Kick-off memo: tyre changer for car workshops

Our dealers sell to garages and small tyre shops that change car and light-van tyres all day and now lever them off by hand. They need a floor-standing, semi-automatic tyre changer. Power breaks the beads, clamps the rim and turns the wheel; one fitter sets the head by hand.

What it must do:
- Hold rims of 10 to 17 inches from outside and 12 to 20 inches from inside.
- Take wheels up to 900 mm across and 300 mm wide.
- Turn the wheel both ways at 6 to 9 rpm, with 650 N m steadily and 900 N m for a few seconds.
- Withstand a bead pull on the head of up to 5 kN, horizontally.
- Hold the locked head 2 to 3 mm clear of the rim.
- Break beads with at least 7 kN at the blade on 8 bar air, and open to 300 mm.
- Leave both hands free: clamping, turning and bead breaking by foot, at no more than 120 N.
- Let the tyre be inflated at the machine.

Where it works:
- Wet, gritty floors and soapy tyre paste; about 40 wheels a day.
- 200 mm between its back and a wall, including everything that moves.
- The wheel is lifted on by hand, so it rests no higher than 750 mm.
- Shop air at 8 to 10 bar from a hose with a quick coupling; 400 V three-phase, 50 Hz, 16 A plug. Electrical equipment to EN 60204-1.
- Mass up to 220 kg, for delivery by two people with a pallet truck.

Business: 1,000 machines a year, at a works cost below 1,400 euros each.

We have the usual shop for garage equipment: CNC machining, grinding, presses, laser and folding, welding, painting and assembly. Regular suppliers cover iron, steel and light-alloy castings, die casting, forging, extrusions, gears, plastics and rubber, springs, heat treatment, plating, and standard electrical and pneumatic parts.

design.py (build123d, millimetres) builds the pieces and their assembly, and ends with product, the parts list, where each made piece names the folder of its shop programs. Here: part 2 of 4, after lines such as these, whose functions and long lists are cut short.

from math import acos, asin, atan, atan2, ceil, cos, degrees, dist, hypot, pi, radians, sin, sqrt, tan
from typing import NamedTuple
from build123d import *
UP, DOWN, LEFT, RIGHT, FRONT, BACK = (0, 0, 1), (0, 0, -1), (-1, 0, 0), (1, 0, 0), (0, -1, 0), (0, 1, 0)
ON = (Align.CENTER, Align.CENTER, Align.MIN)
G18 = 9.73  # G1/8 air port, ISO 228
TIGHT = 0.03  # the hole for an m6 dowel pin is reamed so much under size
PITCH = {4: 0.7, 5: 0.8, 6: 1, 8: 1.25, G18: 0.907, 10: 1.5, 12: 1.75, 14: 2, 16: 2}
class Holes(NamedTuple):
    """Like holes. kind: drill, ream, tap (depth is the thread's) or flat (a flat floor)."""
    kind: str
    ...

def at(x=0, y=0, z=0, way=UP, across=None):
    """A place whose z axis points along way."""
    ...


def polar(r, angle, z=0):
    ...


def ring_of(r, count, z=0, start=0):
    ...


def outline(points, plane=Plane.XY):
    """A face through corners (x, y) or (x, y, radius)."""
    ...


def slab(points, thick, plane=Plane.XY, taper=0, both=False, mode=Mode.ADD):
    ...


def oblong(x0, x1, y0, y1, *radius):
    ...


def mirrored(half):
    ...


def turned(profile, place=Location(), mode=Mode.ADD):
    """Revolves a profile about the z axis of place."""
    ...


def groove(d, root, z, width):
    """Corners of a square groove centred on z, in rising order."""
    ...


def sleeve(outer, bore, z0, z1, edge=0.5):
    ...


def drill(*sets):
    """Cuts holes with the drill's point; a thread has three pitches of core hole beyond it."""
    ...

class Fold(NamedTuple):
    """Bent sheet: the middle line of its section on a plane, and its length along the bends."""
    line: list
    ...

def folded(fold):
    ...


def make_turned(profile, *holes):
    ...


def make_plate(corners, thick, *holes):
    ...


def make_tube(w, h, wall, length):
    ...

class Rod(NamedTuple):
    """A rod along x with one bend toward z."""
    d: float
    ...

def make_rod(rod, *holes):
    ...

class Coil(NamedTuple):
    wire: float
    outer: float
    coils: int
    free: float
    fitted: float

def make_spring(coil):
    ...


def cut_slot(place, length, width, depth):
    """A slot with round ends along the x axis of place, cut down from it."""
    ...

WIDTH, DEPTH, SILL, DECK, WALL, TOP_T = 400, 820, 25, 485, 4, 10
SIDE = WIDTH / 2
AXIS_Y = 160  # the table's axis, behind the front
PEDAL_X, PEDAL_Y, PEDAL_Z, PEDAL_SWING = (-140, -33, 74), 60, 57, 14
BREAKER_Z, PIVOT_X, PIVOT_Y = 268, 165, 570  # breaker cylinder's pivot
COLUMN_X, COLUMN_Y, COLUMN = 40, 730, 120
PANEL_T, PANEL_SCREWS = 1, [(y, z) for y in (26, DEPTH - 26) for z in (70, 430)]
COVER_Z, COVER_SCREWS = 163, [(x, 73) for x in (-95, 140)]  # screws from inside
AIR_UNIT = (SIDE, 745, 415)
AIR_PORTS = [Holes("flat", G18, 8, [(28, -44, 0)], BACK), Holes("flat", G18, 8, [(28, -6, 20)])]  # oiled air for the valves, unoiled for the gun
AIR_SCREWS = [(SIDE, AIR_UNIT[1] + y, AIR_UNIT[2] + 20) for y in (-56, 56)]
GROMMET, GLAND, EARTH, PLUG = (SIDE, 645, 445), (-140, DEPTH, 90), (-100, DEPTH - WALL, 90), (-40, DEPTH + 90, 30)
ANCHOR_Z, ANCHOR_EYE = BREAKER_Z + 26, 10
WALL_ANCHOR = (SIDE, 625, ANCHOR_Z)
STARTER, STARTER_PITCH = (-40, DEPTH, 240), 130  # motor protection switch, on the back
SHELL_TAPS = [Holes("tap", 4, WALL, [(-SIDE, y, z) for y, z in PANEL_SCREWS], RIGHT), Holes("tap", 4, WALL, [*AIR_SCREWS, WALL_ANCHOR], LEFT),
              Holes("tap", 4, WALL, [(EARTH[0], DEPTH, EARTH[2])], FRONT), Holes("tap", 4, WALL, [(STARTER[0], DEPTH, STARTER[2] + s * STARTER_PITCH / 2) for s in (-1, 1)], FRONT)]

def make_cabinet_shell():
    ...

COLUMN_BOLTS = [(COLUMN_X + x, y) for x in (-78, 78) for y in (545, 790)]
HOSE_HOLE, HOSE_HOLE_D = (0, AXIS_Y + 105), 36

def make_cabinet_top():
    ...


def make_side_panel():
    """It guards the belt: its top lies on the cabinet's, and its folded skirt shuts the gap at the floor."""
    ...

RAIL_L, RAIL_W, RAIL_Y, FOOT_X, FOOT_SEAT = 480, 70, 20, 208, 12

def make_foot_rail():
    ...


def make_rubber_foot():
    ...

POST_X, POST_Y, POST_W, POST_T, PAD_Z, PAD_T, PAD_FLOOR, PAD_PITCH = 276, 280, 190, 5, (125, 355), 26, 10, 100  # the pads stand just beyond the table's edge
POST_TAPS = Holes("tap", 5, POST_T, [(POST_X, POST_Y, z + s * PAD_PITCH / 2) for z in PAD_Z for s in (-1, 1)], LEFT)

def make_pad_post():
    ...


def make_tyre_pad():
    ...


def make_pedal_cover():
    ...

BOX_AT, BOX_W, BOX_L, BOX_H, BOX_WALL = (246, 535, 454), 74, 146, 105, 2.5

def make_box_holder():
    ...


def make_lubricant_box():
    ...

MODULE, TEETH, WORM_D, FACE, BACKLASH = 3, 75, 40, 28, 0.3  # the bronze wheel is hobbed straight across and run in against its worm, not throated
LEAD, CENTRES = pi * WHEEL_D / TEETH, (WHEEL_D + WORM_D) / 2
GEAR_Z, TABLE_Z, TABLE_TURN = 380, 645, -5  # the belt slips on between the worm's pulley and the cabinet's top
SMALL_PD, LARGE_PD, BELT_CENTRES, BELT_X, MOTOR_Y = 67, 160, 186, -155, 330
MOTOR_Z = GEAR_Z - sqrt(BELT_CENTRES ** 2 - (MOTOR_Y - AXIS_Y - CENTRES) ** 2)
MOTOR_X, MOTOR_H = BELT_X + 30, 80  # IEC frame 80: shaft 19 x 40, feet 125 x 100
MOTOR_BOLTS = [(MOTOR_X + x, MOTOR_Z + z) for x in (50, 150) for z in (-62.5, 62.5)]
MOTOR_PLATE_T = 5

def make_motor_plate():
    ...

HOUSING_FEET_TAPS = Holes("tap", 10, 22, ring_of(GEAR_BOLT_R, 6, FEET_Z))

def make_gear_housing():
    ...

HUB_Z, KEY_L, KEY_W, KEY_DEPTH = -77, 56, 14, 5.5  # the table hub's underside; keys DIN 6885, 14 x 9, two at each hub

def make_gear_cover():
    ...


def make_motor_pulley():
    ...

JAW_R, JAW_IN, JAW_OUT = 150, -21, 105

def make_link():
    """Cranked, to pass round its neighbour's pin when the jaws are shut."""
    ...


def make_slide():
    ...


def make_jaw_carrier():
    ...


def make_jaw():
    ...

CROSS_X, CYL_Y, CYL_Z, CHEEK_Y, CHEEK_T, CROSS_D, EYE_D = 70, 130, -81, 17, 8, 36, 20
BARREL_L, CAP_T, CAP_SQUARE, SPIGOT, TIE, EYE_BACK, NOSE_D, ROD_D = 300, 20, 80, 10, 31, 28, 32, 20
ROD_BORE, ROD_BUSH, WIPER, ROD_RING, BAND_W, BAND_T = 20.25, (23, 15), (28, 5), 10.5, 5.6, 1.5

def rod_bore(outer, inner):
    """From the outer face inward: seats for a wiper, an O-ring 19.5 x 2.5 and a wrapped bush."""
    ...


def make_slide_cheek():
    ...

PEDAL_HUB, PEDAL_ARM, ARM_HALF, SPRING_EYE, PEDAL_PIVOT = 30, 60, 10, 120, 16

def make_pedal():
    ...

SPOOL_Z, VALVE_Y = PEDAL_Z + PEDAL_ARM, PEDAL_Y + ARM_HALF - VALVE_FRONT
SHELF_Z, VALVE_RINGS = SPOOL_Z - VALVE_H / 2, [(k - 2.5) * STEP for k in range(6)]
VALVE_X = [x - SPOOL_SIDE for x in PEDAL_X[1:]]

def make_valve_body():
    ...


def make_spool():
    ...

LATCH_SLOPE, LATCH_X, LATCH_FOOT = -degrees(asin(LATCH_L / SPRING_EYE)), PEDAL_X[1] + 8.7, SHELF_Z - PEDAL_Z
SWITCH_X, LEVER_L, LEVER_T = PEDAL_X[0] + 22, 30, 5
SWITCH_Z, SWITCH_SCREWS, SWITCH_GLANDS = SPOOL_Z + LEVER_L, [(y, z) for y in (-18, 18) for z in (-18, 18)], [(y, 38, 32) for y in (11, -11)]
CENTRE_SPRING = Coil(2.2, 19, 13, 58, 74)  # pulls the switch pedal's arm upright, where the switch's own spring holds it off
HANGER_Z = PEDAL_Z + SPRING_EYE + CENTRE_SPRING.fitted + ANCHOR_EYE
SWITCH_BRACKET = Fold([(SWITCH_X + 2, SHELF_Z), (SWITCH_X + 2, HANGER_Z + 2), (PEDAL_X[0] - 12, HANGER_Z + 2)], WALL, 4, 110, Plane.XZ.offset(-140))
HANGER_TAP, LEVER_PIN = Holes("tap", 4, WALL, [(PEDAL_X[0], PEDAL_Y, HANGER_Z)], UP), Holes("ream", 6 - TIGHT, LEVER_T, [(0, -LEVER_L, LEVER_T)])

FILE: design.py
def make_switch_bracket():
    neck = [(PEDAL_Y + 12, HANGER_Z - 16), (PEDAL_Y + 12, HANGER_Z + 10), (PEDAL_Y - 12, HANGER_Z + 10), (PEDAL_Y - 12, HANGER_Z - 16)]
    with BuildPart() as bracket:
        folded(SWITCH_BRACKET)
        slab([(92, SHELF_Z), (138, SHELF_Z), *neck, (32, SWITCH_Z + 28, 10), (32, SWITCH_Z - 28, 6), (92, SWITCH_Z - 28, 6)], SIDE, Plane.YZ, both=True, mode=Mode.INTERSECT)
        drill(Holes("flat", 14, WALL, [(SWITCH_X, PEDAL_Y, SWITCH_Z)], RIGHT), Holes("flat", 4.5, WALL, [(SWITCH_X, PEDAL_Y + y, SWITCH_Z + z) for y, z in SWITCH_SCREWS], RIGHT), HANGER_TAP)
    return bracket.part


def make_switch_lever():
    with BuildPart() as lever:
        slab(mirrored([(11, 11, 6), (8, -LEVER_L - 9, 7)]), LEVER_T)
        Box(8.1, 8.1, 3 * LEVER_T, mode=Mode.SUBTRACT)
        drill(LEVER_PIN)
    return lever.part


def make_centring_spring():
    return make_spring(CENTRE_SPRING)


# ---- Bead breaker: 185 bore, 26.6 kN at 10 bar. In the arm's own frame it points to -y from its hinge
HINGE, BREAKER_ANGLE, BREAKER_SWING = (340, 780), 16, 44
BEAM, BEAM_WALL, BEAM_TAIL, BEAM_NOSE, NOSE_MITRE, SWIVEL_Y, BLADE_BOLT, BUFFER_Y = 80, 5, 28, 444.8, 12, -260, -405, -75
BREAKER = Pos(*HINGE, BREAKER_Z) * Rot(0, 0, BREAKER_ANGLE)
SWIVEL_AT = (BREAKER * Pos(0, SWIVEL_Y)).position
REACH = dist((PIVOT_X, PIVOT_Y), (SWIVEL_AT.X, SWIVEL_AT.Y))
ROD_WAY = ((SWIVEL_AT.X - PIVOT_X) / REACH, (SWIVEL_AT.Y - PIVOT_Y) / REACH, 0)
RIB_T, LUG_T, LUG_Z = 10, 15, 38.5
RIB_HOLE = Holes("drill", 20.25, RIB_T, [(*HINGE, RIB_T)])
PIVOT_PIN, KEEP_R, KEEP_T = [(0, -30), (19.9, -30, 1), (19.9, 0), (48, 0, 0.5), (48, 4, 0.5), (0, 4)], 17.5, 4  # a screw through its flange keeps it
PIVOT_PIN_HOLE = Holes("drill", 6.6, KEEP_T, [(0, KEEP_R, KEEP_T)])
LUG_HOLES = [Holes("drill", 20, LUG_T, [(PIVOT_X, PIVOT_Y, LUG_T)]), Holes("tap", 6, LUG_T, [(PIVOT_X, PIVOT_Y + KEEP_R, LUG_T)])]
STOP_T, BUFFER_H = 8, 30
STOP_TAP = Holes("tap", 8, STOP_T, [(0, 0, STOP_T)])
ARM_ANCHOR = (-BEAM / 2, -150, ANCHOR_Z - BREAKER_Z)
SPRING_ENDS = Vector(WALL_ANCHOR) + Vector(ANCHOR_EYE, 0, 0), (BREAKER * Pos(*ARM_ANCHOR) * Pos(-ANCHOR_EYE, 0)).position
ARM_SPRING = Coil(1.8, 18, 44, 108, round((SPRING_ENDS[1] - SPRING_ENDS[0]).length, 1))
SWIVEL_D = 45
BEAM_WINDOWS, WINDOW = [(s, SWIVEL_Y - 27 * s) for s in (-1, 1)], (84, 34)
BEAM_BORES = [Holes("flat", 20, BEAM, [(0, 0, BEAM / 2)]), Holes("flat", SWIVEL_D, BEAM, [(0, SWIVEL_Y, BEAM / 2)])]
BEAM_HOLES = [Holes("ream", 25, BEAM, [(BEAM / 2, BLADE_BOLT, 0)], LEFT), Holes("tap", 4, BEAM_WALL, [ARM_ANCHOR], RIGHT)]
HINGE_HALF = BEAM / 2 + 0.5 + RIB_T
HINGE_PIN = [(0, -HINGE_HALF), (19.9, -HINGE_HALF, 1), (19.9, HINGE_HALF), (28, HINGE_HALF), (28, HINGE_HALF + 5, 1), (0, HINGE_HALF + 5)]
HINGE_PIN_TAP = Holes("tap", 10, 22, [(0, 0, -HINGE_HALF)], UP)
SWIVEL, SWIVEL_FACE = sleeve(SWIVEL_D - 0.1, 0, -BEAM / 2, BEAM / 2, 1), 15
SWIVEL_HOLES = [Holes(kind, d, depth, [(SWIVEL_D / 2, 0, 0)], LEFT) for kind, d, depth in (("flat", 32, SWIVEL_D / 2 - SWIVEL_FACE), ("drill", 20.25, SWIVEL_D))]
FORK = BEAM + 2
BLADE_SPACER = sleeve(24.9, 12.5, -FORK / 2, FORK / 2)  # clamped between the blade's ears, it turns in the arm


def make_hinge_rib():
    notch = [(SIDE + x, AIR_UNIT[1] + y, *r) for x, y, *r in ((0, 46), (54, 46, 15), (54, -46, 15), (0, -46))]  # the air unit's bowls drain and come off through it
    return make_plate([(SIDE, POST_Y + POST_W / 2), (258, POST_Y + POST_W / 2), (258, 600, 40), (HINGE[0] + 35, 735, 30), (HINGE[0] + 35, DEPTH - 10, 30), (SIDE, DEPTH - 10), *notch], RIB_T, RIB_HOLE)


def make_cylinder_lug():
    return make_plate([(SIDE - WALL, PIVOT_Y - 60), (SIDE - WALL, PIVOT_Y + 60), (PIVOT_X - 24, PIVOT_Y + 20, 15), (PIVOT_X - 24, PIVOT_Y - 20, 15)], LUG_T, *LUG_HOLES)


def make_pivot_pin():
    return make_turned(PIVOT_PIN, PIVOT_PIN_HOLE)


def make_blade_spacer():
    return make_turned(BLADE_SPACER)


def make_stop_plate():
    return make_plate(oblong(-24, 24, -BEAM / 2 - 0.5, BEAM / 2 + 0.5), STOP_T, STOP_TAP)


def make_breaker_arm():
    with BuildPart() as arm:
        add(at(0, BEAM_TAIL, 0, FRONT) * make_tube(BEAM, BEAM, BEAM_WALL, BEAM_TAIL + BEAM_NOSE + BEAM))
        split(bisect_by=Plane((0, -BEAM_NOSE, 0), z_dir=(0, 1, -tan(radians(NOSE_MITRE)))))
        for s, y in BEAM_WINDOWS:
            cut_slot(at(s * BEAM / 2, y, 0, (s, 0, 0)), *WINDOW, BEAM_WALL)
        drill(*BEAM_BORES, *BEAM_HOLES)
    return arm.part


def make_hinge_pin():
    return make_turned(HINGE_PIN, HINGE_PIN_TAP)


def make_rod_swivel():
    return make_turned(SWIVEL, *SWIVEL_HOLES)


def make_arm_spring():
    return make_spring(ARM_SPRING)


# The blade is curved to suit the rim; its handle tilts it to the wheel's centre, between the two edges of the arm's mitred nose
BLADE_R, BLADE_T, BLADE_Y, BLADE_EDGE, EDGE_R, BLADE_TILT, EAR_T = 230, 10, -450, -165, 4, 26.7, 8
BLADE = [(BLADE_EDGE, -110, 10), (-55, -110, 25), (54, -28, 8), (54, 28, 8), (-55, 110, 25), (BLADE_EDGE, 110, 10)]
BLADE_AXIS = BLADE_Y - BLADE_T - BLADE_R
BREAKER_HANDLE = Rod(16, 70, 10, 48, 300)


def blade_blank():
    with BuildPart() as drum:
        with Locations(at(0, BLADE_AXIS, 0, RIGHT, FRONT)):
            Cylinder(BLADE_R, 400)
        slab(BLADE, 80, Plane.XZ.offset(-BLADE_Y), mode=Mode.INTERSECT)
    with BuildPart() as blade:
        thicken(drum.faces().filter_by(GeomType.CYLINDER).sort_by(SortBy.AREA)[-1], BLADE_T)
    return blade.part


def make_blade():
    """Its working edge is rounded on both sides, to spare tyre and rim."""
    with BuildPart() as blade:
        add(blade_blank())
        for r, s in ((BLADE_R, 1), (BLADE_R + BLADE_T, -1)):
            with BuildSketch(Plane.XY):
                with Locations((BLADE_EDGE + EDGE_R, BLADE_AXIS + r + s * EDGE_R)):
                    Rectangle(2 * EDGE_R, 2 * EDGE_R, align=(Align.MAX, Align.MAX if s > 0 else Align.MIN))
                    Circle(EDGE_R, mode=Mode.SUBTRACT)
            revolve(axis=Axis((0, BLADE_AXIS, 0), RIGHT), mode=Mode.SUBTRACT)
    return blade.part


def make_blade_ear():
    with BuildPart() as ear:
        with BuildSketch():
            add(outline([(BLADE_Y - 10, -28), (BLADE_BOLT + 25, -28, 20), (BLADE_BOLT + 25, 28, 20), (BLADE_Y - 10, 28)]))
            with Locations((BLADE_AXIS, 0)):
                Circle(BLADE_R + BLADE_T, mode=Mode.SUBTRACT)
            with Locations((BLADE_BOLT, 0)):
                Circle(6.25, mode=Mode.SUBTRACT)
        extrude(amount=EAR_T)
    return ear.part


def grip(rod_d, d):
    return [(rod_d - 0.4, 0), (d - 4, 0, 1), (d, 66), (d - 2, 78), (d - 10, 83), (0, 83), (0, 76), (rod_d - 0.4, 76)]


def make_blade_handle():
    return make_rod(BREAKER_HANDLE)


def make_blade_grip():
    return make_turned(grip(BREAKER_HANDLE.d, 27))


# The cylinder: z runs along the rod from its pivot
BORE, BARREL_T, FLANGE_D, FLANGE_Z, COVER_NOSE, STROKE, STROKE_IN = 185, 4, 228, -50, 20, 160, 95
PISTON_Z, PISTON_H = FLANGE_Z - 16 - STROKE + STROKE_IN, 77
FLOOR_Z = PISTON_Z - STROKE_IN - PISTON_H
FLAT_R, DISH = 36, 20
MANDREL = [(0, FLOOR_Z), (FLAT_R, FLOOR_Z, 60), (BORE / 2, FLOOR_Z + DISH, 16), (BORE / 2, FLANGE_Z, 7), (FLANGE_D / 2, FLANGE_Z)]
FLANGE_SCREWS = ring_of(105, 12, FLANGE_Z, 15)
BARREL_HOLES = [Holes("drill", 6.6, BARREL_T, FLANGE_SCREWS), Holes("drill", 10, BARREL_T, [(0, 0, FLOOR_Z - BARREL_T)], UP)]
BOSS_D, BOSS_T, BOSS_Z = 44, 8, FLOOR_Z - BARREL_T
BOSS_PORT = Holes("tap", G18, BOSS_T, [(0, 0, BOSS_T)])
BREAKER_COVER = [(BORE - 0.4, FLANGE_Z - 16, 1.5), *groove(BORE - 0.4, 178.4, FLANGE_Z - 9, 5.2), (BORE - 0.4, FLANGE_Z), (FLANGE_D, FLANGE_Z), (FLANGE_D, -34), (76, -34), (76, COVER_NOSE, 2),
                 *rod_bore(COVER_NOSE, FLANGE_Z - 16)]  # O-ring 178 x 4
COVER_PORT = (0, 70, -34)
BREAKER_COVER_HOLES = [Holes("tap", 6, 16, FLANGE_SCREWS, UP), Holes("drill", 6, 32, [COVER_PORT]), Holes("tap", G18, 7, [COVER_PORT]), *[Holes("drill", 20, 16, [(38 * s, 0, 0)], (-s, 0, 0)) for s in (-1, 1)]]
SKIRT = [(d, (d / 2 - FLAT_R) * DISH / (BORE / 2 - FLAT_R) - PISTON_H) for d in (144, 158)]  # the piston lands beside the barrel's wall, where the floor is stiff
PISTON_D, PISTON_RIM, CUP_ROOT, CUP_W = BORE - 0.8, -45, 168, 12  # two lip seals 185 x 168 x 11.5, heels toward the guide band between them
PISTON_MID = (PISTON_RIM - 1.5) / 2
PISTON_BACK = [*SKIRT, (SKIRT[1][0], PISTON_RIM), (PISTON_D, PISTON_RIM)]
BREAKER_PISTON = [(0, -50), (48, -50), (50, -26, 3), (138, -26, 3), (140, SKIRT[0][1]), *PISTON_BACK, *groove(PISTON_D, CUP_ROOT, PISTON_MID - CUP_W, CUP_W), *groove(PISTON_D, BORE - 2 * BAND_T, PISTON_MID, BAND_W),
                  *groove(PISTON_D, CUP_ROOT, PISTON_MID + CUP_W, CUP_W), (PISTON_D, -1.5, 1), (76, -1.5), (76, 0), (0, 0)]
BREAKER_PISTON_TAP, SPANNER_HOLES = Holes("tap", 16, 34, [(0, 0, 0)]), Holes("drill", 8, 10, ring_of(28, 2))
ROD_L = round(REACH + SWIVEL_FACE + STROKE_IN - PISTON_Z, 1)
ROD_END, ROD_KEY = ROD_L + 28, 8  # a hexagon key holds the rod while piston and nut are tightened
ROD_SOCKET = Holes("drill", ROD_KEY, ROD_KEY + 3, [(0, 0, ROD_END)])
BREAKER_ROD = [(0, -30), (16, -30, 1.5), (16, -4), (13, -4), (13, 0), (ROD_D - 0.05, 0, 0.3), (ROD_D - 0.05, ROD_L - 2), (18.5, ROD_L), (16, ROD_L), (16, ROD_END, 1.5), (0, ROD_END)]


def make_breaker_barrel():
    with BuildPart() as barrel:
        with BuildSketch(Plane.XZ):
            with BuildLine():
                FilletPolyline(*[p[:2] for p in MANDREL], radius=[p[2] for p in MANDREL[1:-1]])
                offset(amount=BARREL_T, side=Side.RIGHT)
            make_face()
        revolve(axis=Axis.Z)
        drill(*BARREL_HOLES)
    return barrel.part


def make_barrel_boss():
    with BuildPart() as boss:
        Cylinder(BOSS_D / 2, BOSS_T, align=ON)
        drill(BOSS_PORT)
    return boss.part


def make_breaker_cover():
    return make_turned(BREAKER_COVER, *BREAKER_COVER_HOLES)


def make_breaker_piston():
    return make_turned(BREAKER_PISTON, BREAKER_PISTON_TAP, SPANNER_HOLES)


def make_breaker_rod():
    with BuildPart() as rod:
        turned(BREAKER_ROD)
        drill(ROD_SOCKET)
        hexagon(ROD_KEY, ROD_END - ROD_KEY, ROD_END, Mode.SUBTRACT)
    return rod.part


# ---- Column and swing arm. In the arm's own frame it points to -y from its pin
BASE_T, COLUMN_TOP, COLUMN_WALL, BRACKET_Z, BRACKET_T, BRACKET_X, WEB_T = 10, 1276, 5, 1164, 8, -54, 12
COLUMN_FRONT, BASE_Z = COLUMN_Y - COLUMN / 2, DECK + BASE_T
PIN_AT, ARM_ANGLE, ARM_L, ARM_W, ARM_H, ARM_WALL = (28, 615), 14.5, 470, 50, 80, 4
ARM_Z = (BRACKET_Z + COLUMN_TOP) / 2
ARM_TOP, STOP_Y, STOP_Z = ARM_Z + ARM_H / 2, 540, 1196
GUSSET_L, GUSSET_W = 125, 104
SLOPE = Plane((COLUMN_X, COLUMN_FRONT - GUSSET_L, BASE_Z), RIGHT, (0, 1, 1))
GUSSET = Fold([(2 - GUSSET_W / 2, 100), (2 - GUSSET_W / 2, 2), (GUSSET_W / 2 - 2, 2), (GUSSET_W / 2 - 2, 100)], WALL, 5, GUSSET_L * sqrt(2), SLOPE)
BRACKET_Y = COLUMN_FRONT - 155
BRACKET_EAR, BRACKET_LAP, NOTCH_PLAY = 5, 20, 0.5  # the brackets are notched round the column and welded to its side walls too
BRACKET_BORE, BRACKET_STOP = Holes("drill", 14.25, BRACKET_T, [(*PIN_AT, BRACKET_T)]), Holes("tap", 12, WEB_T, [(STOP_Y, STOP_Z, WEB_T)])
DRAG_TAP = Holes("tap", 6, STOP_Y - BRACKET_Y - 2, [(BRACKET_Y, STOP_Z, WEB_T / 2)], RIGHT)  # a nylon tip drags on the stop screw
STOP_POST_D, STOP_POST_Y = 20, -67  # round, so that the arm loads the stop screw along its axis
HOOK, HOOK_AT = Rod(8, 80, 90, 12, 10), (COLUMN_X - COLUMN / 2, 700, 1108)
HOOK_HOLE = Holes("drill", HOOK.d + 0.1, COLUMN_WALL, [(-COLUMN / 2, HOOK_AT[1] - COLUMN_Y, HOOK_AT[2] - BASE_Z)], RIGHT)


def make_column_base():
    return make_plate(oblong(COLUMN_X - 96, COLUMN_X + 96, 525, DEPTH - 10, 12), BASE_T, Holes("flat", 11, BASE_T, [(x, y, BASE_T) for x, y in COLUMN_BOLTS]), Holes("flat", 100, BASE_T, [(COLUMN_X, COLUMN_Y, BASE_T)]))


def make_column():
    with BuildPart() as column:
        add(make_tube(COLUMN, COLUMN, COLUMN_WALL, COLUMN_TOP - BASE_Z))
        drill(HOOK_HOLE)
    return column.part


def make_column_cap():
    return make_plate(oblong(-COLUMN / 2 - 3, COLUMN / 2 + 3, -COLUMN / 2 - 3, COLUMN / 2 + 3, 8), WALL)

def make_column_gusset():
    edge, long = GUSSET.radius + WALL, GUSSET.length
    with BuildPart() as gusset:
        folded(GUSSET)
        slab([(edge, 0), (edge, edge), (long / 2, long / 2), (long - edge, edge), (long - edge, 0)], COLUMN, Plane(SLOPE.origin, SLOPE.z_dir, LEFT), both=True, mode=Mode.INTERSECT)
    return gusset.part


def make_arm_bracket():
    right, back, half = COLUMN_X + COLUMN / 2 + BRACKET_EAR, COLUMN_FRONT + BRACKET_LAP, COLUMN / 2 + NOTCH_PLAY
    with BuildPart() as bracket:
        slab([(BRACKET_X, BRACKET_Y), (-25, BRACKET_Y, 10), (right, PIN_AT[1], 20), (right, back), (BRACKET_X, back)], BRACKET_T)
        slab(oblong(COLUMN_X - half, COLUMN_X + half, COLUMN_FRONT, COLUMN_Y, 2 * COLUMN_WALL), BRACKET_T, mode=Mode.SUBTRACT)
        drill(BRACKET_BORE)
    return bracket.part


def make_bracket_web():
    return make_plate(oblong(BRACKET_Y, COLUMN_FRONT, BRACKET_Z + BRACKET_T, COLUMN_TOP - BRACKET_T), WEB_T, BRACKET_STOP, DRAG_TAP)


def make_stop_post():
    return make_ring(STOP_POST_D, 0, ARM_H)


def make_gun_hook():
    return make_rod(HOOK)


PIN_HALF = (COLUMN_TOP - BRACKET_Z) / 2 - BRACKET_T  # its bolts clamp the pin between the brackets
ARM_PIN, ARM_PIN_TAPS = sleeve(29.9, 0, -PIN_HALF, PIN_HALF, 1), [Holes("tap", 14, 30, [(0, 0, s * PIN_HALF)], (0, 0, -s)) for s in (-1, 1)]
SLEEVE_D, GUIDE_D, GUIDE_Z, GUIDE_TOP, HEX = 56, 70, 1127, 1283, 41
ARM_SLEEVE, GUIDE = sleeve(SLEEVE_D, 30, 0.3 - PIN_HALF, PIN_HALF - 0.3, 1), sleeve(GUIDE_D, 41, GUIDE_Z, GUIDE_TOP, 1)
ARM_CUT = 15 - ARM_L, -10
ARM_TAPS = Holes("tap", 4, ARM_WALL, [(0, y - ARM_L, ARM_H / 2) for y in (112, 140)])

def hexagon(across, z0, z1, mode=Mode.ADD, x=0, y=0):
    slab([(x + u, y + v) for u, v, _ in ring_of(across / sqrt(3), 6)], z1 - z0, Plane.XY.offset(z0), mode=mode)


def make_arm_pin():
    return make_turned(ARM_PIN, *ARM_PIN_TAPS)


def make_arm_sleeve():
    return make_turned(ARM_SLEEVE)


def make_arm_beam():
    with BuildPart() as beam:
        add(at(0, ARM_CUT[0], 0, BACK) * make_tube(ARM_W, ARM_H, ARM_WALL, ARM_CUT[1] - ARM_CUT[0]))
        drill(Holes("flat", SLEEVE_D, ARM_H, [(0, 0, ARM_H / 2)]), Holes("flat", GUIDE_D, ARM_H, [(0, -ARM_L, ARM_H / 2)]), ARM_TAPS)
    return beam.part


def make_bar_guide():
    with BuildPart() as guide:
        turned(GUIDE)
        hexagon(HEX + 0.2, GUIDE_Z, GUIDE_TOP, Mode.SUBTRACT)
    return guide.part


# Head lock: the eccentric cocks the plate until it bites the bar, then lifts both and presses the nose against the setting screw's head.
# The open plate rests on a nut that is fixed on that screw with thread locker
LOCK_Z, LOCK_T, LOCK_HEX, LOCK_LIFT, NOSE_Y, CAM_Y, CAM_D, THROW, PAST, LOCK_SWING, STOP_R = 1289, 12, HEX + 0.5, 2.5, -45, 70, 28, 5, 5, 118, 13
COCK = degrees(acos(HEX / hypot(LOCK_HEX, LOCK_T)) - atan(LOCK_T / LOCK_HEX))
NOSE_Z = LOCK_Z + LOCK_LIFT + LOCK_T / 2
CAM_Z = NOSE_Z + (CAM_Y + THROW * sin(radians(PAST)) - NOSE_Y) * tan(radians(COCK)) - (LOCK_T + CAM_D) / 2 / cos(radians(COCK)) - THROW * cos(radians(PAST))
LOCK_CHEEK_T, LOCK_HANDLE = 5, Rod(12, 78, 67, 18, 112)
CAM_HOLES = [Holes("ream", 12, ARM_W - 0.4, [(-THROW, 0, ARM_W / 2 - 0.2)]), Holes("ream", 6 - TIGHT, 12, [(STOP_R - THROW, 0, ARM_W / 2 - 0.2)]), Holes("drill", 4, CAM_D, [(-THROW, CAM_D / 2, 0)], FRONT)]
CAM = sleeve(CAM_D, 0, 0.2 - ARM_W / 2, ARM_W / 2 - 0.2)
HANDLE_PIN = 32  # from the handle's end
HANDLE_HOLE = Holes("drill", 4, LOCK_HANDLE.d, [(HANDLE_PIN, LOCK_HANDLE.d / 2, 0)], FRONT)
LOCK_CHEEK_HOLE = Holes("drill", 12.1, LOCK_CHEEK_T, [(0, 0, LOCK_CHEEK_T)])


LOCK_HOLE = [(x, y, 0.8) for x, y, _ in ring_of(LOCK_HEX / sqrt(3), 6)]
NOSE_HOLE, KEEPER_T = Holes("drill", 9.5, LOCK_T, [(0, NOSE_Y, LOCK_T / 2)]), 12
KEEPER_Z, KEEPER_TAP = GUIDE_TOP - 2 - KEEPER_T, Holes("tap", 8, KEEPER_T, [(0, NOSE_Y, KEEPER_T)])
SETTING_Z = NOSE_Z + LOCK_T / 2 + 7 * tan(radians(COCK))
SEAT_Z = LOCK_Z - 7.5 * tan(radians(COCK))  # the nut's face, low enough for the cocked nose


def lock_blank():
    corners = mirrored([(12, NOSE_Y - 10, 6), (37, -22, 10), (37, 22, 10), (20, 42, 10), (20, CAM_Y + 16, 6)])
    return Pos(0, 0, -LOCK_T / 2) * make_plate(corners, LOCK_T, Holes("flat", HEX - 0.5, LOCK_T, [(0, 0, LOCK_T)]))


def make_lock_plate():
    with BuildPart() as plate:
        add(lock_blank())
        slab(LOCK_HOLE, LOCK_T, both=True, mode=Mode.SUBTRACT)
        drill(NOSE_HOLE)
    return plate.part


def make_lock_keeper():
    return make_plate(mirrored([(14, NOSE_Y - 10, 6), (14, -25)]), KEEPER_T, Holes("flat", GUIDE_D, KEEPER_T, [(0, 0, KEEPER_T)]), KEEPER_TAP)


def make_lock_cheek():
    with BuildPart() as cheek:
        slab(oblong(-24, 24, -45, 23, 8), LOCK_CHEEK_T)
        with BuildSketch():
            SlotArc(Edge.make_circle(STOP_R, start_angle=90 - PAST, end_angle=90 - PAST + LOCK_SWING), 6.3)  # the stop pin's track
        extrude(amount=LOCK_CHEEK_T, mode=Mode.SUBTRACT)
        drill(LOCK_CHEEK_HOLE)
    return cheek.part


def make_eccentric():
    return make_turned(CAM, *CAM_HOLES)


def make_lock_handle():
    return make_rod(LOCK_HANDLE, HANDLE_HOLE)


def make_lock_grip():
    return make_turned(grip(LOCK_HANDLE.d, 25))


HOOD_H, HOOD_WALL = 62, 2.5


def hood_plan(inset=0):
    return mirrored([(22 - 0.4 * inset, inset - 61, 5 - inset), (49 - inset, 0.4 * inset - 34, 5 - inset), (49 - inset, 165 - inset, 8 - inset)])


def make_lock_cover():
    with BuildPart() as cover:
        slab(hood_plan(), HOOD_H, taper=1.5)
        slab(hood_plan(HOOD_WALL), HOOD_H - HOOD_WALL, taper=1.5, mode=Mode.SUBTRACT)
        for _, y, _ in ARM_TAPS.points:  # screw wells
            turned([(0, 0), (16, 0), (19, HOOD_H - 1), (0, HOOD_H - 1)], Pos(0, y + ARM_L))
            turned([(0, 0), (4.6, 0), (4.6, 3), (11.5, 3), (14.5, HOOD_H), (0, HOOD_H)], Pos(0, y + ARM_L), Mode.SUBTRACT)
        turned([(0, HOOD_H - 5), (62, HOOD_H - 5), (63, HOOD_H), (0, HOOD_H)], mode=Mode.SUBTRACT)
        slab([(CAM_Y - 10, 0), (CAM_Y + 10, 0), (CAM_Y + 7.5, CAM_Z - ARM_TOP + 9, 6), (CAM_Y - 7.5, CAM_Z - ARM_TOP + 9, 6)], 20, Plane.YZ.offset(40), mode=Mode.SUBTRACT)  # for the handle
    return cover.part


HEAD_Z, BUMPER_D, BUMPER_T, BAR_TOP, BAR_DOWN, SPIGOT_L = 887, 55, 4, 1471, 65, 32
BAR_UP, BAR_L = GUIDE_Z - HEAD_Z - BUMPER_T, BAR_TOP - HEAD_Z
BAR_ENDS = [(0, -SPIGOT_L), (27.95, -SPIGOT_L, 1), (27.95, 0), (48, 0), (48, BAR_L), (0, BAR_L)]
BAR_TAPS = [Holes("tap", 10, 24, [(0, 0, BAR_L)]), Holes("tap", 10, 22, [(0, 0, -SPIGOT_L)], UP)]
BAR_STOP = Holes("drill", 6, HEX, [(0, HEX / 2, LOCK_Z + LOCK_T + BAR_DOWN + 3 - HEAD_Z)], FRONT)
BAR_CAP = [(11, 0), (26, 0), (28, 15), (63, 15), (65, -35), (70, -35), (71.5, 12), (75, 12), (74.9, 16), (69, 18), (22, 18), (20.5, 3), (11, 3)]
SPRING_Z = NOSE_Z + LOCK_T / 2 + (28 - NOSE_Y) * tan(radians(COCK))
BAR_SPRING = Coil(3.3, 56, 22, 665, round(BAR_TOP + 15 - SPRING_Z, 1))


def make_hexagon_bar():
    with BuildPart() as bar:
        hexagon(HEX, -SPIGOT_L, BAR_L)
        turned(BAR_ENDS, mode=Mode.INTERSECT)
        drill(*BAR_TAPS, BAR_STOP)
    return bar.part


def make_bar_cap():
    return make_turned(BAR_CAP)


def make_bar_spring():
    return make_spring(BAR_SPRING)


def make_bar_bumper():
    with BuildPart() as bumper:
        Cylinder(BUMPER_D / 2, BUMPER_T, align=ON)
        hexagon(HEX - 0.4, 0, BUMPER_T, Mode.SUBTRACT)
    return bumper.part


HEAD_PARTING, HEAD_TURN, FLANGE_R, ROLLER_D, ROLLER_Z = -62, -17, 220, 16, -68  # curved to a 16 inch rim's flange, and set round on its spigot to lie along it


def along_flange(run, out):
    """A place on the head, so far along the flange from the bar and so far outside it; x points away from the rim's centre."""
    return Pos(-8 - FLANGE_R, 0) * Rot(0, 0, degrees(run / (FLANGE_R + out))) * Pos(FLANGE_R + out, 0)


ROLLER_AT = along_flange(-20, ROLLER_D / 2 - 3) * Pos(0, 0, ROLLER_Z)  # it runs on the flange and keeps the steel off it
ROLLER = sleeve(ROLLER_D, 6.1, -11.8, -0.2)
ROLLER_HOLES = [Holes("flat", ROLLER_D + 1, 24, [tuple(ROLLER_AT.position - Vector(0, 0, 24))], UP), Holes("tap", 5, 11, [tuple(ROLLER_AT.position)], UP)]
HEAD_SOCKET = [Holes("flat", 28, SPIGOT_L + 1, [(0, 0, 0)]), Holes("drill", 11, 75, [(0, 0, 0)])]
HEAD_SEAT = Holes("flat", 20, 50, [(0, 0, -SPIGOT_L - 9 - 50)], UP)
HEAD_SET_SCREWS = [Holes("tap", 10, 15, [polar(28, a, -17)], polar(-1, a)) for a in (-35, 35)]


def head_casting(stock=0):
    """The nose is at -y; from the thin tail at +y the wing rises as a ramp for the bead."""
    def sections(rows):
        return [along_flange(run, w) * at(0, 0, HEAD_PARTING, BACK) * Ellipse(w, h, mode=Mode.PRIVATE) for run, w, h in rows]
    with BuildPart() as head:
        turned([(0, HEAD_PARTING - 8), (52, HEAD_PARTING - 8), (57, HEAD_PARTING), (54, stock), (0, stock)])
        with BuildSketch(mode=Mode.PRIVATE):
            wing = sections([(-52, 12, 8), (-30, 20, 18), (0, 27, 25), (30, 26, 17), (60, 22, 8), (88, 10, 4)])
            finger = sections([(-94, 7, 4), (-80, 10, 6), (-60, 13, 8)])
        loft(wing)
        loft(finger)
        with Locations(along_flange(-56, 17) * Pos(0, 0, HEAD_PARTING)):
            Sphere(18)  # the nose, over which the bead is levered
    return head.part


def make_mounting_head():
    with BuildPart() as head:
        add(head_casting())
        drill(*HEAD_SOCKET, HEAD_SEAT, *HEAD_SET_SCREWS, *ROLLER_HOLES)
    return head.part


def make_head_roller():
    return make_turned(ROLLER)


# ---- Bought parts
SOCKET_HEAD = {4: 7, 5: 8.5, 6: 10, 8: 13, 10: 16, 12: 18, 14: 21}
HEX_HEAD = {4: (7, 2.8), 6: (10, 4), 8: (13, 5.3), 10: (16, 6.4), 12: (18, 7.5), 14: (21, 8.8), 16: (24, 10)}
LOCK_NUT = {4: 5, 8: 9.2, 12: 14, 16: 19}
CIRCLIP = {16: (1, 15.2, 1.1, 3.7, 2.2, 1.7, 3.4, 3.3), 20: (1.2, 19, 1.3, 4, 2.6, 2, 4, 3.6), 70: (2.5, 67, 2.65, 8.1, 6.6, 3, 6, 7.7)}  # DIN 471: thickness, groove, its width, lugs


def make_screw(d, length):
    with BuildPart() as screw:
        turned([(0, -length), (d, -length), (d, 0), (SOCKET_HEAD[d], 0), (SOCKET_HEAD[d], d, 0.1 * d), (0, d)])
        hexagon(0.8 * d, 0.45 * d, d, Mode.SUBTRACT)
    return screw.part


def make_bolt(d, length):
    with BuildPart() as bolt:
        hexagon(HEX_HEAD[d][0], 0, HEX_HEAD[d][1])
        turned([(0, -length), (d, -length), (d, 0), (0, 0)])
    return bolt.part


def make_nut(d):
    with BuildPart() as nut:
        hexagon(HEX_HEAD[d][0], 0, 0.75 * LOCK_NUT[d])
        Cylinder(0.45 * HEX_HEAD[d][0], LOCK_NUT[d], align=ON)
        Hole(d / 2)
    return nut.part


def make_plain_nut(d, across, thick):
    with BuildPart() as nut:
        hexagon(across, 0, thick)
        Hole(d / 2)
    return nut.part


def make_shoulder_screw():
    with BuildPart() as screw:
        turned([(0, -9.5), (5, -9.5, 0.5), (5, -2.4), (3.9, -2.4), (3.9, 0), (6, 0), (6, 12), (10, 12), (10, 16.5, 0.4), (0, 16.5)])
        hexagon(3, 14, 16.5, Mode.SUBTRACT)
    return screw.part


def make_ring(outer, bore, z1, z0=0):
    return make_turned([(bore, z0), (outer, z0), (outer, z1), (bore, z1)])


def make_o_ring(bore, cord):
    with BuildPart() as ring:
        Torus((bore + cord) / 2, cord / 2)
    return ring.part


def make_wiper():
    return make_turned([(22, 0), (WIPER[0], 0), (WIPER[0], 4), (23, 4), (20.4, WIPER[1]), (ROD_D - 0.1, 4.4)])


def make_guide_band(bore):
    return make_ring(bore - 0.05, bore - 2 * BAND_T, BAND_W / 2 - 0.05, 0.05 - BAND_W / 2)


def make_lip_seal():
    """Its heel is on z = 0."""
    top = CUP_W - 0.5
    return make_turned([(CUP_ROOT + 0.6, 0), (BORE - 1, 0), (BORE + 1.6, top), (BORE - 3, top), (BORE - 6, 5), (CUP_ROOT + 6, 5), (CUP_ROOT + 3, top), (CUP_ROOT - 1, top)])


def make_circlip(d):
    thick, root, _, lug, back, hole, wide, gap = CIRCLIP[d]
    r, across = root / 2, (gap + wide) / 2
    with BuildPart() as clip:
        with BuildSketch() as flat:
            with Locations((0, 0.2 * back)):
                Circle(r + 0.8 * back)
            with Locations((-across, -0.6 * r), (across, -0.6 * r)):
                Rectangle(wide, r + lug, align=(Align.CENTER, Align.MAX))
            Circle(r + lug, mode=Mode.INTERSECT)
            Circle(r, mode=Mode.SUBTRACT)
            Rectangle(gap, r + 2 * lug, align=(Align.CENTER, Align.MAX), mode=Mode.SUBTRACT)
            fillet(flat.vertices(), 0.15 * back)
            with Locations([(s * across, -sqrt((r + lug - hole) ** 2 - across ** 2)) for s in (-1, 1)]):
                Circle(hole / 2, mode=Mode.SUBTRACT)
        extrude(amount=thick)
    return clip.part


def make_key(w, h, length):
    with BuildPart() as key:
        with BuildSketch():
            SlotOverall(length, w)
        extrude(amount=h)
    return key.part


def make_fitting(back=0):
    """Push-in fitting G1/8 for 8 mm tube: straight, or with a branch from y = -23 to back (7: an elbow, 23: a tee)."""
    with BuildPart() as fitting:
        hexagon(13 if back else 14, 0, 5)
        turned([(0, -6), (G18, -6), (G18, 0), (12.8, 0), (12.8, 15 if back else 21), (0, 15 if back else 21)])
        if back:
            turned(sleeve(14, 0, -23, back), at(0, 0, 15, BACK))
        drill(Holes("flat", 6, 21, [(0, 0, -6)], UP), Holes("flat", 8, 46 if back == 23 else 26, [(0, -23, 15)], BACK) if back else Holes("flat", 8, 18, [(0, 0, 21)]))
    return fitting.part


def make_silencer():
    with BuildPart() as silencer:
        hexagon(13, 0, 4)
        turned([(6, -6), (G18, -6), (G18, 0), (11, 0), (11, 4), (8, 17), (0, 17), (0, 12), (6, 4)])
    return silencer.part


def make_motor():
    """Shaft along z from its shoulder, feet toward -y."""
    with BuildPart() as motor:
        turned([(19.04, -1), (62, -1), (62, -8), (144, -8), (150, -22), (150, -40), (138, -40), (138, -175), (156, -175), (156, -237, 8), (0, -237), (0, -180), (40, -180), (40, -30), (19.04, -30)])
        with BuildSketch(Plane.XY.offset(-40)):
            with PolarLocations(70, 20):
                Rectangle(15, 3)
        extrude(amount=-135)  # fins
        for s in (-1, 1):
            slab([(s * 76, -MOTOR_H), (s * 76, 10 - MOTOR_H), (s * 50, 10 - MOTOR_H), (s * 50, -40), (s * 40, -40), (s * 40, -MOTOR_H)], 130, Plane.XY.offset(-165))
        slab(oblong(-49, 49, 60, 124, 4), 98, Plane.XY.offset(-132))  # terminal box
        drill(Holes("flat", 10, 10, [(x, -MOTOR_H, z) for x in (-62.5, 62.5) for z in (-50, -150)], BACK))
    return motor.part


def make_motor_shaft():
    with BuildPart() as shaft:
        turned([(0, -179.8), (39, -179.8), (39, -30.2), (19, -30.2), (19, 40, 1), (0, 40)])
        slab(oblong(0, 12, -3, 3), 30, Plane.XY.offset(5))  # key
    return shaft.part


def make_belt():
    a = asin((LARGE_PD - SMALL_PD) / 2 / BELT_CENTRES)
    large, small = Vector(sin(a), cos(a)) * LARGE_PD / 2, Vector(BELT_CENTRES, 0) + Vector(sin(a), cos(a)) * SMALL_PD / 2
    with BuildPart() as belt:
        with BuildLine() as path:
            Line(large, small)
            ThreePointArc(small, (BELT_CENTRES + SMALL_PD / 2, 0), (small.X, -small.Y))
            Line((small.X, -small.Y), (large.X, -large.Y))
            ThreePointArc((large.X, -large.Y), (-LARGE_PD / 2, 0), large)
        inner = 6.5 - 8 * tan(radians(20))
        sweep(outline([(3.3, -6.5), (3.3, 6.5), (-4.7, inner), (-4.7, -inner)], Plane(large, (sin(a), cos(a), 0), (cos(a), -sin(a), 0))), path.wire())
    return belt.part


def make_switch():
    with BuildPart() as switch:
        slab(oblong(-22, 22, -22, 22, 3), 18)
        turned(sleeve(50, 0, 16, 47, 2))  # sealed shroud over the terminals
        for x, y, z in SWITCH_GLANDS:
            turned(sleeve(17, 0, -y / 2, 0, 2), at(x, y, z, BACK))
        drill(Holes("flat", 12.2, 14, [(0, 0, 0)], UP), Holes("flat", 16.4, 4.4, [(0, 0, 9.8)], UP), Holes("flat", 4, 12, [(x, y, 0) for x, y in SWITCH_SCREWS], UP))
    return switch.part


def make_switch_shaft():
    with BuildPart() as shaft:
        turned([(0, -7), (12, -7), (12, 10), (16, 10), (16, 14), (0, 14)])
        slab(oblong(-4, 4, -4, 4), LEVER_T, Plane.XY.offset(-7 - LEVER_T))
        drill(Holes("flat", 4, 10, [(0, 0, -7 - LEVER_T)], UP))
    return shaft.part


def make_air_unit():
    """Filter-regulator with gauge and lubricator, on a wall plate at x = 0; the air runs toward -y."""
    with BuildPart() as unit:
        slab(oblong(-66, 66, -14, 30, 5), 3, Plane.YZ)
        slab(oblong(3, 50, -44, 44, 4), 40, Plane.XY.offset(-20))
        turned([(0, -80), (20, -80), (34, -70), (34, 20), (38, 20), (38, 28), (32, 28), (30, 60, 3), (0, 60)], Pos(28, 22))
        turned([(0, -80), (20, -80), (34, -70), (34, 20), (14, 20), (12, 36, 2), (0, 36)], Pos(28, -22))
        turned([(0, 50), (14, 50), (14, 60), (40, 60, 3), (40, 82, 2), (0, 82)], at(0, 22, 0, RIGHT))
        turned([(5, 44), (14, 44), (14, 52), (11, 52), (11, 72), (5, 72)], at(28, 0, 0, BACK))  # inlet plug
        drill(Holes("flat", 5, 3, [(0, y - AIR_UNIT[1], z - AIR_UNIT[2]) for _, y, z in AIR_SCREWS], RIGHT), *AIR_PORTS)
    return unit.part


def make_gun():
    """Inflating gun with its gauge; the origin is the middle of the eye that it hangs by."""
    with BuildPart() as gun:
        turned([(30, -3), (40, -3), (40, 3), (30, 3)], at(way=RIGHT))
        turned(sleeve(68, 0, -14, 14, 4), at(0, 0, -52, FRONT))
        slab([(-9, -82), (9, -82), (12, -110), (10, -215), (-12, -215), (-14, -125), (-14, -100)], 11, Plane.XZ, both=True)
        slab([(10, -105), (28, -175), (23, -177), (8, -125)], 6, Plane.XZ, both=True)  # trigger
    return gun.part


def make_drag_screw():
    with BuildPart() as screw:
        turned([(0, 3), (3, 3), (3, 1.6), (6, 1.6, 0.6), (6, 16, 0.6), (0, 16)])
        hexagon(3, 12.5, 16, Mode.SUBTRACT)
    return screw.part


def make_star_knob():
    with BuildPart() as knob:
        turned([(12, 0), (20, 0), (24, 14), (63, 20, 3), (63, 42, 6), (0, 42), (0, 22), (12, 22)])
        with PolarLocations(38, 7):
            Cylinder(11, 50, align=ON, mode=Mode.SUBTRACT)
    return knob.part


def make_anchor():
    return make_turned([(0, -6), (4, -6), (4, 0), (8, 0), (8, 3), (7, 3), (7, ANCHOR_EYE + 4), (0, ANCHOR_EYE + 4)], Holes("flat", 4.2, 8, [(0, 4, ANCHOR_EYE)], FRONT))


def make_grommet(hole, panel):
    return make_turned([(hole - 8, -panel - 3), (hole + 1, -panel - 3), (hole + 3, -panel), (hole, -panel), (hole, 0), (hole + 6, 0), (hole + 6, 3), (hole - 8, 3)])


def make_starter():
    """Motor protection switch in its box, back on z = 0, with two glands toward -y."""
    screws = [(0, s * STARTER_PITCH / 2, 78) for s in (-1, 1)]
    with BuildPart() as starter:
        slab(oblong(-46.5, 46.5, -73.5, 73.5, 6), 78)
        for x in (-22, 22):
            turned(sleeve(20, 0, 73, 96, 2), at(x, 0, 30, FRONT))
            turned(sleeve(18, 0, 77, 84, 1), Pos(0.6 * x, 0))  # on and off buttons
        drill(Holes("flat", 9, 75, screws), Holes("flat", 5, 78, screws))
    return starter.part

def make_tube_plug():
    half = BEAM / 2 - BEAM_WALL
    with BuildPart() as plug:
        slab(oblong(-BEAM / 2, BEAM / 2, -BEAM / 2, BEAM / 2, 2 * BEAM_WALL), 4)
        slab(oblong(-half, half, -half, half, BEAM_WALL), -15)
        slab(oblong(3 - half, half - 3, 3 - half, half - 3, 2), -15, mode=Mode.SUBTRACT)
    return plug.part


def make_gland():
    with BuildPart() as gland:
        hexagon(19, 0, 3.5)
        turned([(9, -10), (16, -10), (16, 0), (18, 3.5), (21, 6), (21, 20), (15, 25), (9, 25)])
    return gland.part


# ---- Places
GEARS = Pos(0, AXIS_Y, GEAR_Z)
SPINDLE, UNION, TABLE = GEARS * Rot(0, 0, TABLE_TURN), Pos(0, AXIS_Y, DECK), Pos(0, AXIS_Y, TABLE_Z) * Rot(0, 0, TABLE_TURN)
ROTOR_AT = UNION * Rot(0, 0, TABLE_TURN)
TUNNEL_ENDS = [at(0, AXIS_Y + CENTRES, GEAR_Z, way, FRONT) for way in (LEFT, RIGHT)]
WORM_AT = TUNNEL_ENDS[0] * Rot(0, 0, -((TABLE_TURN - 90) * TEETH % 360))
MOTOR = at(MOTOR_X, MOTOR_Y, MOTOR_Z, LEFT, DOWN)
QUARTERS = [TABLE * Rot(0, 0, 90 * k) for k in range(4)]
JAWS = [q * Pos(JAW_R, 0) for q in QUARTERS]
CYLINDERS = [TABLE * at(JAW_R + CROSS_X - EYE_BACK - CAP_T, y, CYL_Z, LEFT, FRONT) for y in (-CYL_Y, CYL_Y)]
REAR_CAPS, FRONT_CAPS = [c * Rot(0, 180, 0) for c in CYLINDERS], [c * Pos(0, 0, BARREL_L) for c in CYLINDERS]
PISTONS = [c * Pos(0, 0, SPIGOT - 2 * JAW_IN) for c in CYLINDERS]
CROSS_PINS = [j * at(CROSS_X, 0, CYL_Z, BACK) for j in JAWS[::2]]
VALVES = [at(x, VALVE_Y, SPOOL_Z, BACK, LEFT) for x in VALVE_X]
SWITCH = at(SWITCH_X + WALL, PEDAL_Y, SWITCH_Z, RIGHT)

RAM = at(PIVOT_X, PIVOT_Y, BREAKER_Z, ROD_WAY, UP)
RAM_PISTON = RAM * Pos(0, 0, PISTON_Z)
BLADE_HANDLE = BREAKER * at(-FORK / 2 - EAR_T - BREAKER_HANDLE.d / 2, BLADE_Y + 14, -22, RIGHT, UP)
ARM = Pos(*PIN_AT) * Rot(0, 0, ARM_ANGLE)
BAR = ARM * Pos(0, -ARM_L)
HEAD = BAR * Pos(0, 0, HEAD_Z) * Rot(0, 0, HEAD_TURN)
CAM_AXIS = BAR * Pos(0, CAM_Y, CAM_Z) * Rot(-PAST, 0, 0)
CAM_AT = CAM_AXIS * at(0, 0, THROW, RIGHT, UP)
LOCK_ROD = CAM_AXIS * Pos(-HANDLE_PIN, 0)
STOP_POST = ARM * Pos(-(ARM_W + STOP_POST_D) / 2, STOP_POST_Y, ARM_Z - ARM_H / 2)
STOP_TIP = STOP_POST.position.X - STOP_POST_D / 2
STOP_SCREW, STOP_L = at(STOP_TIP, STOP_Y, STOP_Z, LEFT), 170
STOP_IN, DRAG = STOP_L - 22 - STOP_TIP + BRACKET_X, at(BRACKET_X + WEB_T / 2, STOP_Y - 6, STOP_Z, FRONT)
PIVOT_PINS = [at(PIVOT_X, PIVOT_Y, BREAKER_Z, way, (way[2], 0, 0)) * Pos(0, 0, LUG_Z + LUG_T) for way in (DOWN, UP)]
BARREL_BOSS, STARTER_AT = RAM * at(0, 0, BOSS_Z, DOWN), at(*STARTER, BACK, LEFT)
GUN = Pos(HOOK_AT[0] - 70, HOOK_AT[1], HOOK_AT[2] - 15 + HOOK.d / 2)
LATCH_EYE = at(PEDAL_X[1], PEDAL_Y, PEDAL_Z + SPRING_EYE, RIGHT)
LATCH_LINK, LATCH_CAM = LATCH_EYE * Pos(0, 0, 4.8) * Rot(0, 0, LATCH_SLOPE), at(LATCH_X, PEDAL_Y, PEDAL_Z, RIGHT)
ROD_GLANDS = [(c, CAP_T, -SPIGOT) for c in FRONT_CAPS] + [(RAM, COVER_NOSE, FLANGE_Z - 16)]  # place, outer face, inner face
FORK_SIDES = [BREAKER * at(s * (FORK / 2 + EAR_T), BLADE_BOLT, 0, (s, 0, 0)) for s in (1, -1)]


def on(holes, place=Location(), lift=0):
    """Places at the mouths of holes, z pointing out."""
    return [place * at(*p, tuple(-Vector(holes.way))) * Pos(0, 0, lift) for p in holes.points]


def copies(text):
    """'Table, Link 2, Jaw 1-4' names Table-1, Link-2 and Jaw-1 to Jaw-4."""
    names = []
    for item in text.split(", "):
        name, numbers = item.rsplit(" ", 1) if item[-1].isdigit() else (item, "1")
        names += [f"{name}-{k}" for k in range(int(numbers.split("-")[0]), int(numbers.split("-")[-1]) + 1)]
    return names


def axis(place, sign=1):
    return tuple(place.z_axis.direction * sign)


def spot(place, x=0, y=0, z=0):
    return tuple((place * Pos(x, y, z)).position)


def put(text, way=None, travel=60, **more):
    return {"put": [text] if text[0] == "@" else copies(text), **({"from": way, "travel": travel} if way else {}), **more}


def group(name, steps, way=None, travel=60, **more):
    return [{"group": name, "steps": steps}, put("@" + name, way, travel, **more)]


def made(names, material, finish):
    return {name: {"folder": name.lower().replace(" ", "_"), "material": material, "finish": finish} for name in names.split(", ")}


def bought(names, what, material=None, finish="zinc steel", *threads, **more):
    own = {"material": material, "finish": finish} if material else {}
    return {name: {"bought": what, **own, **({"threads": list(threads)} if threads else {}), **more} for name in names.split(", ")}


def thread(male, d, start, end, pitch=None):
    return {"male": male, "d": d, "pitch": pitch or PITCH[d], "from": start if isinstance(start, tuple) else (0, 0, start), "to": end if isinstance(end, tuple) else (0, 0, end)}


def joined(kind, first, others):
    return [[a, b, kind] for a in copies(first) for b in copies(others)]


def joint(name, kind, on, place, way, span=None, moves=None, **more):
    return {"name": name, "type": kind, "on": on, "moves": moves or name, "at": place, "axis": way, **({"range": span} if span else {}), **more}


def stop(name, value, pair):
    return {"joint": name, "at": value, "between": copies(pair)}


def port(body, place, depth=21):
    """The end of a hose, in a fitting."""
    return [body, spot(place, z=depth), axis(place)]


def hose(start, *rest, d=8, finish="black rubber"):
    """From one fitting, past points of the way, into another."""
    body, point, way = rest[-1]
    return {"d": d, "finish": finish, "through": [start, *rest[:-1], [body, point, tuple(-Vector(way))]]}


if __name__ == "__main__":
    rail, foot, pad, rib, lug, pedal = make_foot_rail(), make_rubber_foot(), make_tyre_pad(), make_hinge_rib(), make_cylinder_lug(), make_pedal()
    slide, carrier, jaw, link, cheek, ear, lock_cheek = make_slide(), make_jaw_carrier(), make_jaw(), make_link(), make_slide_cheek(), make_blade_ear(), make_lock_cheek()
    valve_body, spool = make_valve_body(), make_spool()
    fitting, tee, anchor, key = make_fitting(), make_fitting(23), make_anchor(), make_key(KEY_W, 9, KEY_L)
    m4x6, m4x8, m6x12, m8_nut = make_screw(4, 6), make_screw(4, 8), make_screw(6, 12), make_nut(8)
    assembly = Compound(children=[
        Location() * make_cabinet_shell(),  # Cabinet shell-1
        Pos(0, 0, DECK - TOP_T) * make_cabinet_top(),  # Cabinet top-1
        *[Pos(0, y) * rail for y in (RAIL_Y, DEPTH - RAIL_Y)],  # Foot rail
        *[Pos(x, y) * foot for y in (RAIL_Y, DEPTH - RAIL_Y) for x in (-FOOT_X, FOOT_X)],  # Rubber foot
        *[at(x, y, SILL - WALL - FOOT_SEAT, DOWN) * make_screw(4, 16) for y in (RAIL_Y, DEPTH - RAIL_Y) for x in (-FOOT_X, FOOT_X)],  # Foot screw
        Location() * make_side_panel(),  # Side panel-1
        *[p * m4x6 for p in on(SHELL_TAPS[0], lift=PANEL_T)],  # Panel screw
        Location() * make_pad_post(),  # Pad post-1
        *[at(POST_X, POST_Y, z, RIGHT) * pad for z in PAD_Z],  # Tyre pad
        *[p * make_ring(15, 5.3, 1) for p in on(POST_TAPS, lift=PAD_FLOOR)],  # Pad washer
        *[p * make_screw(5, 16) for p in on(POST_TAPS, lift=PAD_FLOOR + 1)],  # Pad screw
        at(0, 0, COVER_Z, FRONT) * make_pedal_cover(),  # Pedal cover-1
        *[at(x, WALL, COVER_Z + z, BACK) * make_turned([(0, -19), (4.8, -19), (4.8, 0), (9.5, 0), (9.5, 3.5, 1.5), (0, 3.5)]) for x, z in COVER_SCREWS],  # Cover screw
        Pos(BOX_AT) * Pos(0, 0, -WALL) * make_box_holder(),  # Box holder-1
        Pos(BOX_AT) * make_lubricant_box(),  # Lubricant box-1
        Pos(AIR_UNIT) * make_air_unit(),  # Air service unit-1
        *[at(*p, RIGHT) * Pos(0, 0, 3) * m4x8 for p in AIR_SCREWS],  # Air unit screw
        *[on(holes, Pos(AIR_UNIT))[0] * fitting for holes in AIR_PORTS],  # Supply fitting
        at(*GROMMET, RIGHT) * make_grommet(20, WALL),  # Grommet-1
        Pos(*HOSE_HOLE, DECK) * make_grommet(HOSE_HOLE_D, TOP_T),  # Top grommet-1
        STARTER_AT * make_starter(),  # Motor protection switch-1
        *[p * m4x8 for p in on(SHELL_TAPS[3], lift=3)],  # Box screw
        at(*GLAND, BACK) * make_gland(),  # Cable gland-1
        at(*GLAND, BACK) * Pos(0, 0, -WALL - 5) * make_plain_nut(16, 22, 5),  # Gland nut-1
        at(*EARTH, FRONT) * make_plate([(-4, -4, 3), (22, -2), (22, 2), (-4, 4, 3)], 0.8, Holes("flat", 4.3, 1, [(0, 0, 1)])),  # Earth terminal-1
        at(*EARTH, FRONT) * Pos(0, 0, 0.8) * make_ring(7.6, 4.1, 0.9),  # Earth washer-1
        at(*EARTH, FRONT) * Pos(0, 0, 1.7) * m4x6,  # Earth screw-1
        at(*PLUG, RIGHT) * make_turned([(0, 0), (24, 0, 2), (28, 25), (54, 45), (60, 85), (60, 95), (49, 95), (49, 130), (43, 130), (43, 97), (0, 97)]),  # Mains plug-1
        at(0, MOTOR_Y + MOTOR_H + MOTOR_PLATE_T, 0, FRONT) * make_motor_plate(),  # Motor plate-1
        MOTOR * make_motor(),  # Motor-1
        MOTOR * make_motor_shaft(),  # Motor shaft-1
        *[at(x, MOTOR_Y + MOTOR_H + MOTOR_PLATE_T, z, BACK) * make_bolt(8, 25) for x, z in MOTOR_BOLTS],  # Motor bolt
        *[at(x, MOTOR_Y + MOTOR_H - 10, z, FRONT) * m8_nut for x, z in MOTOR_BOLTS],  # Motor nut
        MOTOR * Pos(0, 0, 30) * make_motor_pulley(),  # Motor pulley-1
        MOTOR * at(0, 21.5, 12, BACK) * make_ring(8, 0, 0, -12),  # Pulley set screw-1
        at(BELT_X, AXIS_Y + CENTRES, GEAR_Z, LEFT, (0, MOTOR_Y - AXIS_Y - CENTRES, MOTOR_Z - GEAR_Z)) * make_belt(),  # V-belt-1
        GEARS * make_gear_housing(),  # Gear housing-1
        *[p * make_screw(10, 30) for p in on(HOUSING_FEET_TAPS, GEARS, TOP_T)],  # Gearbox screw

        GEARS * make_gear_cover(),  # Gear cover-1
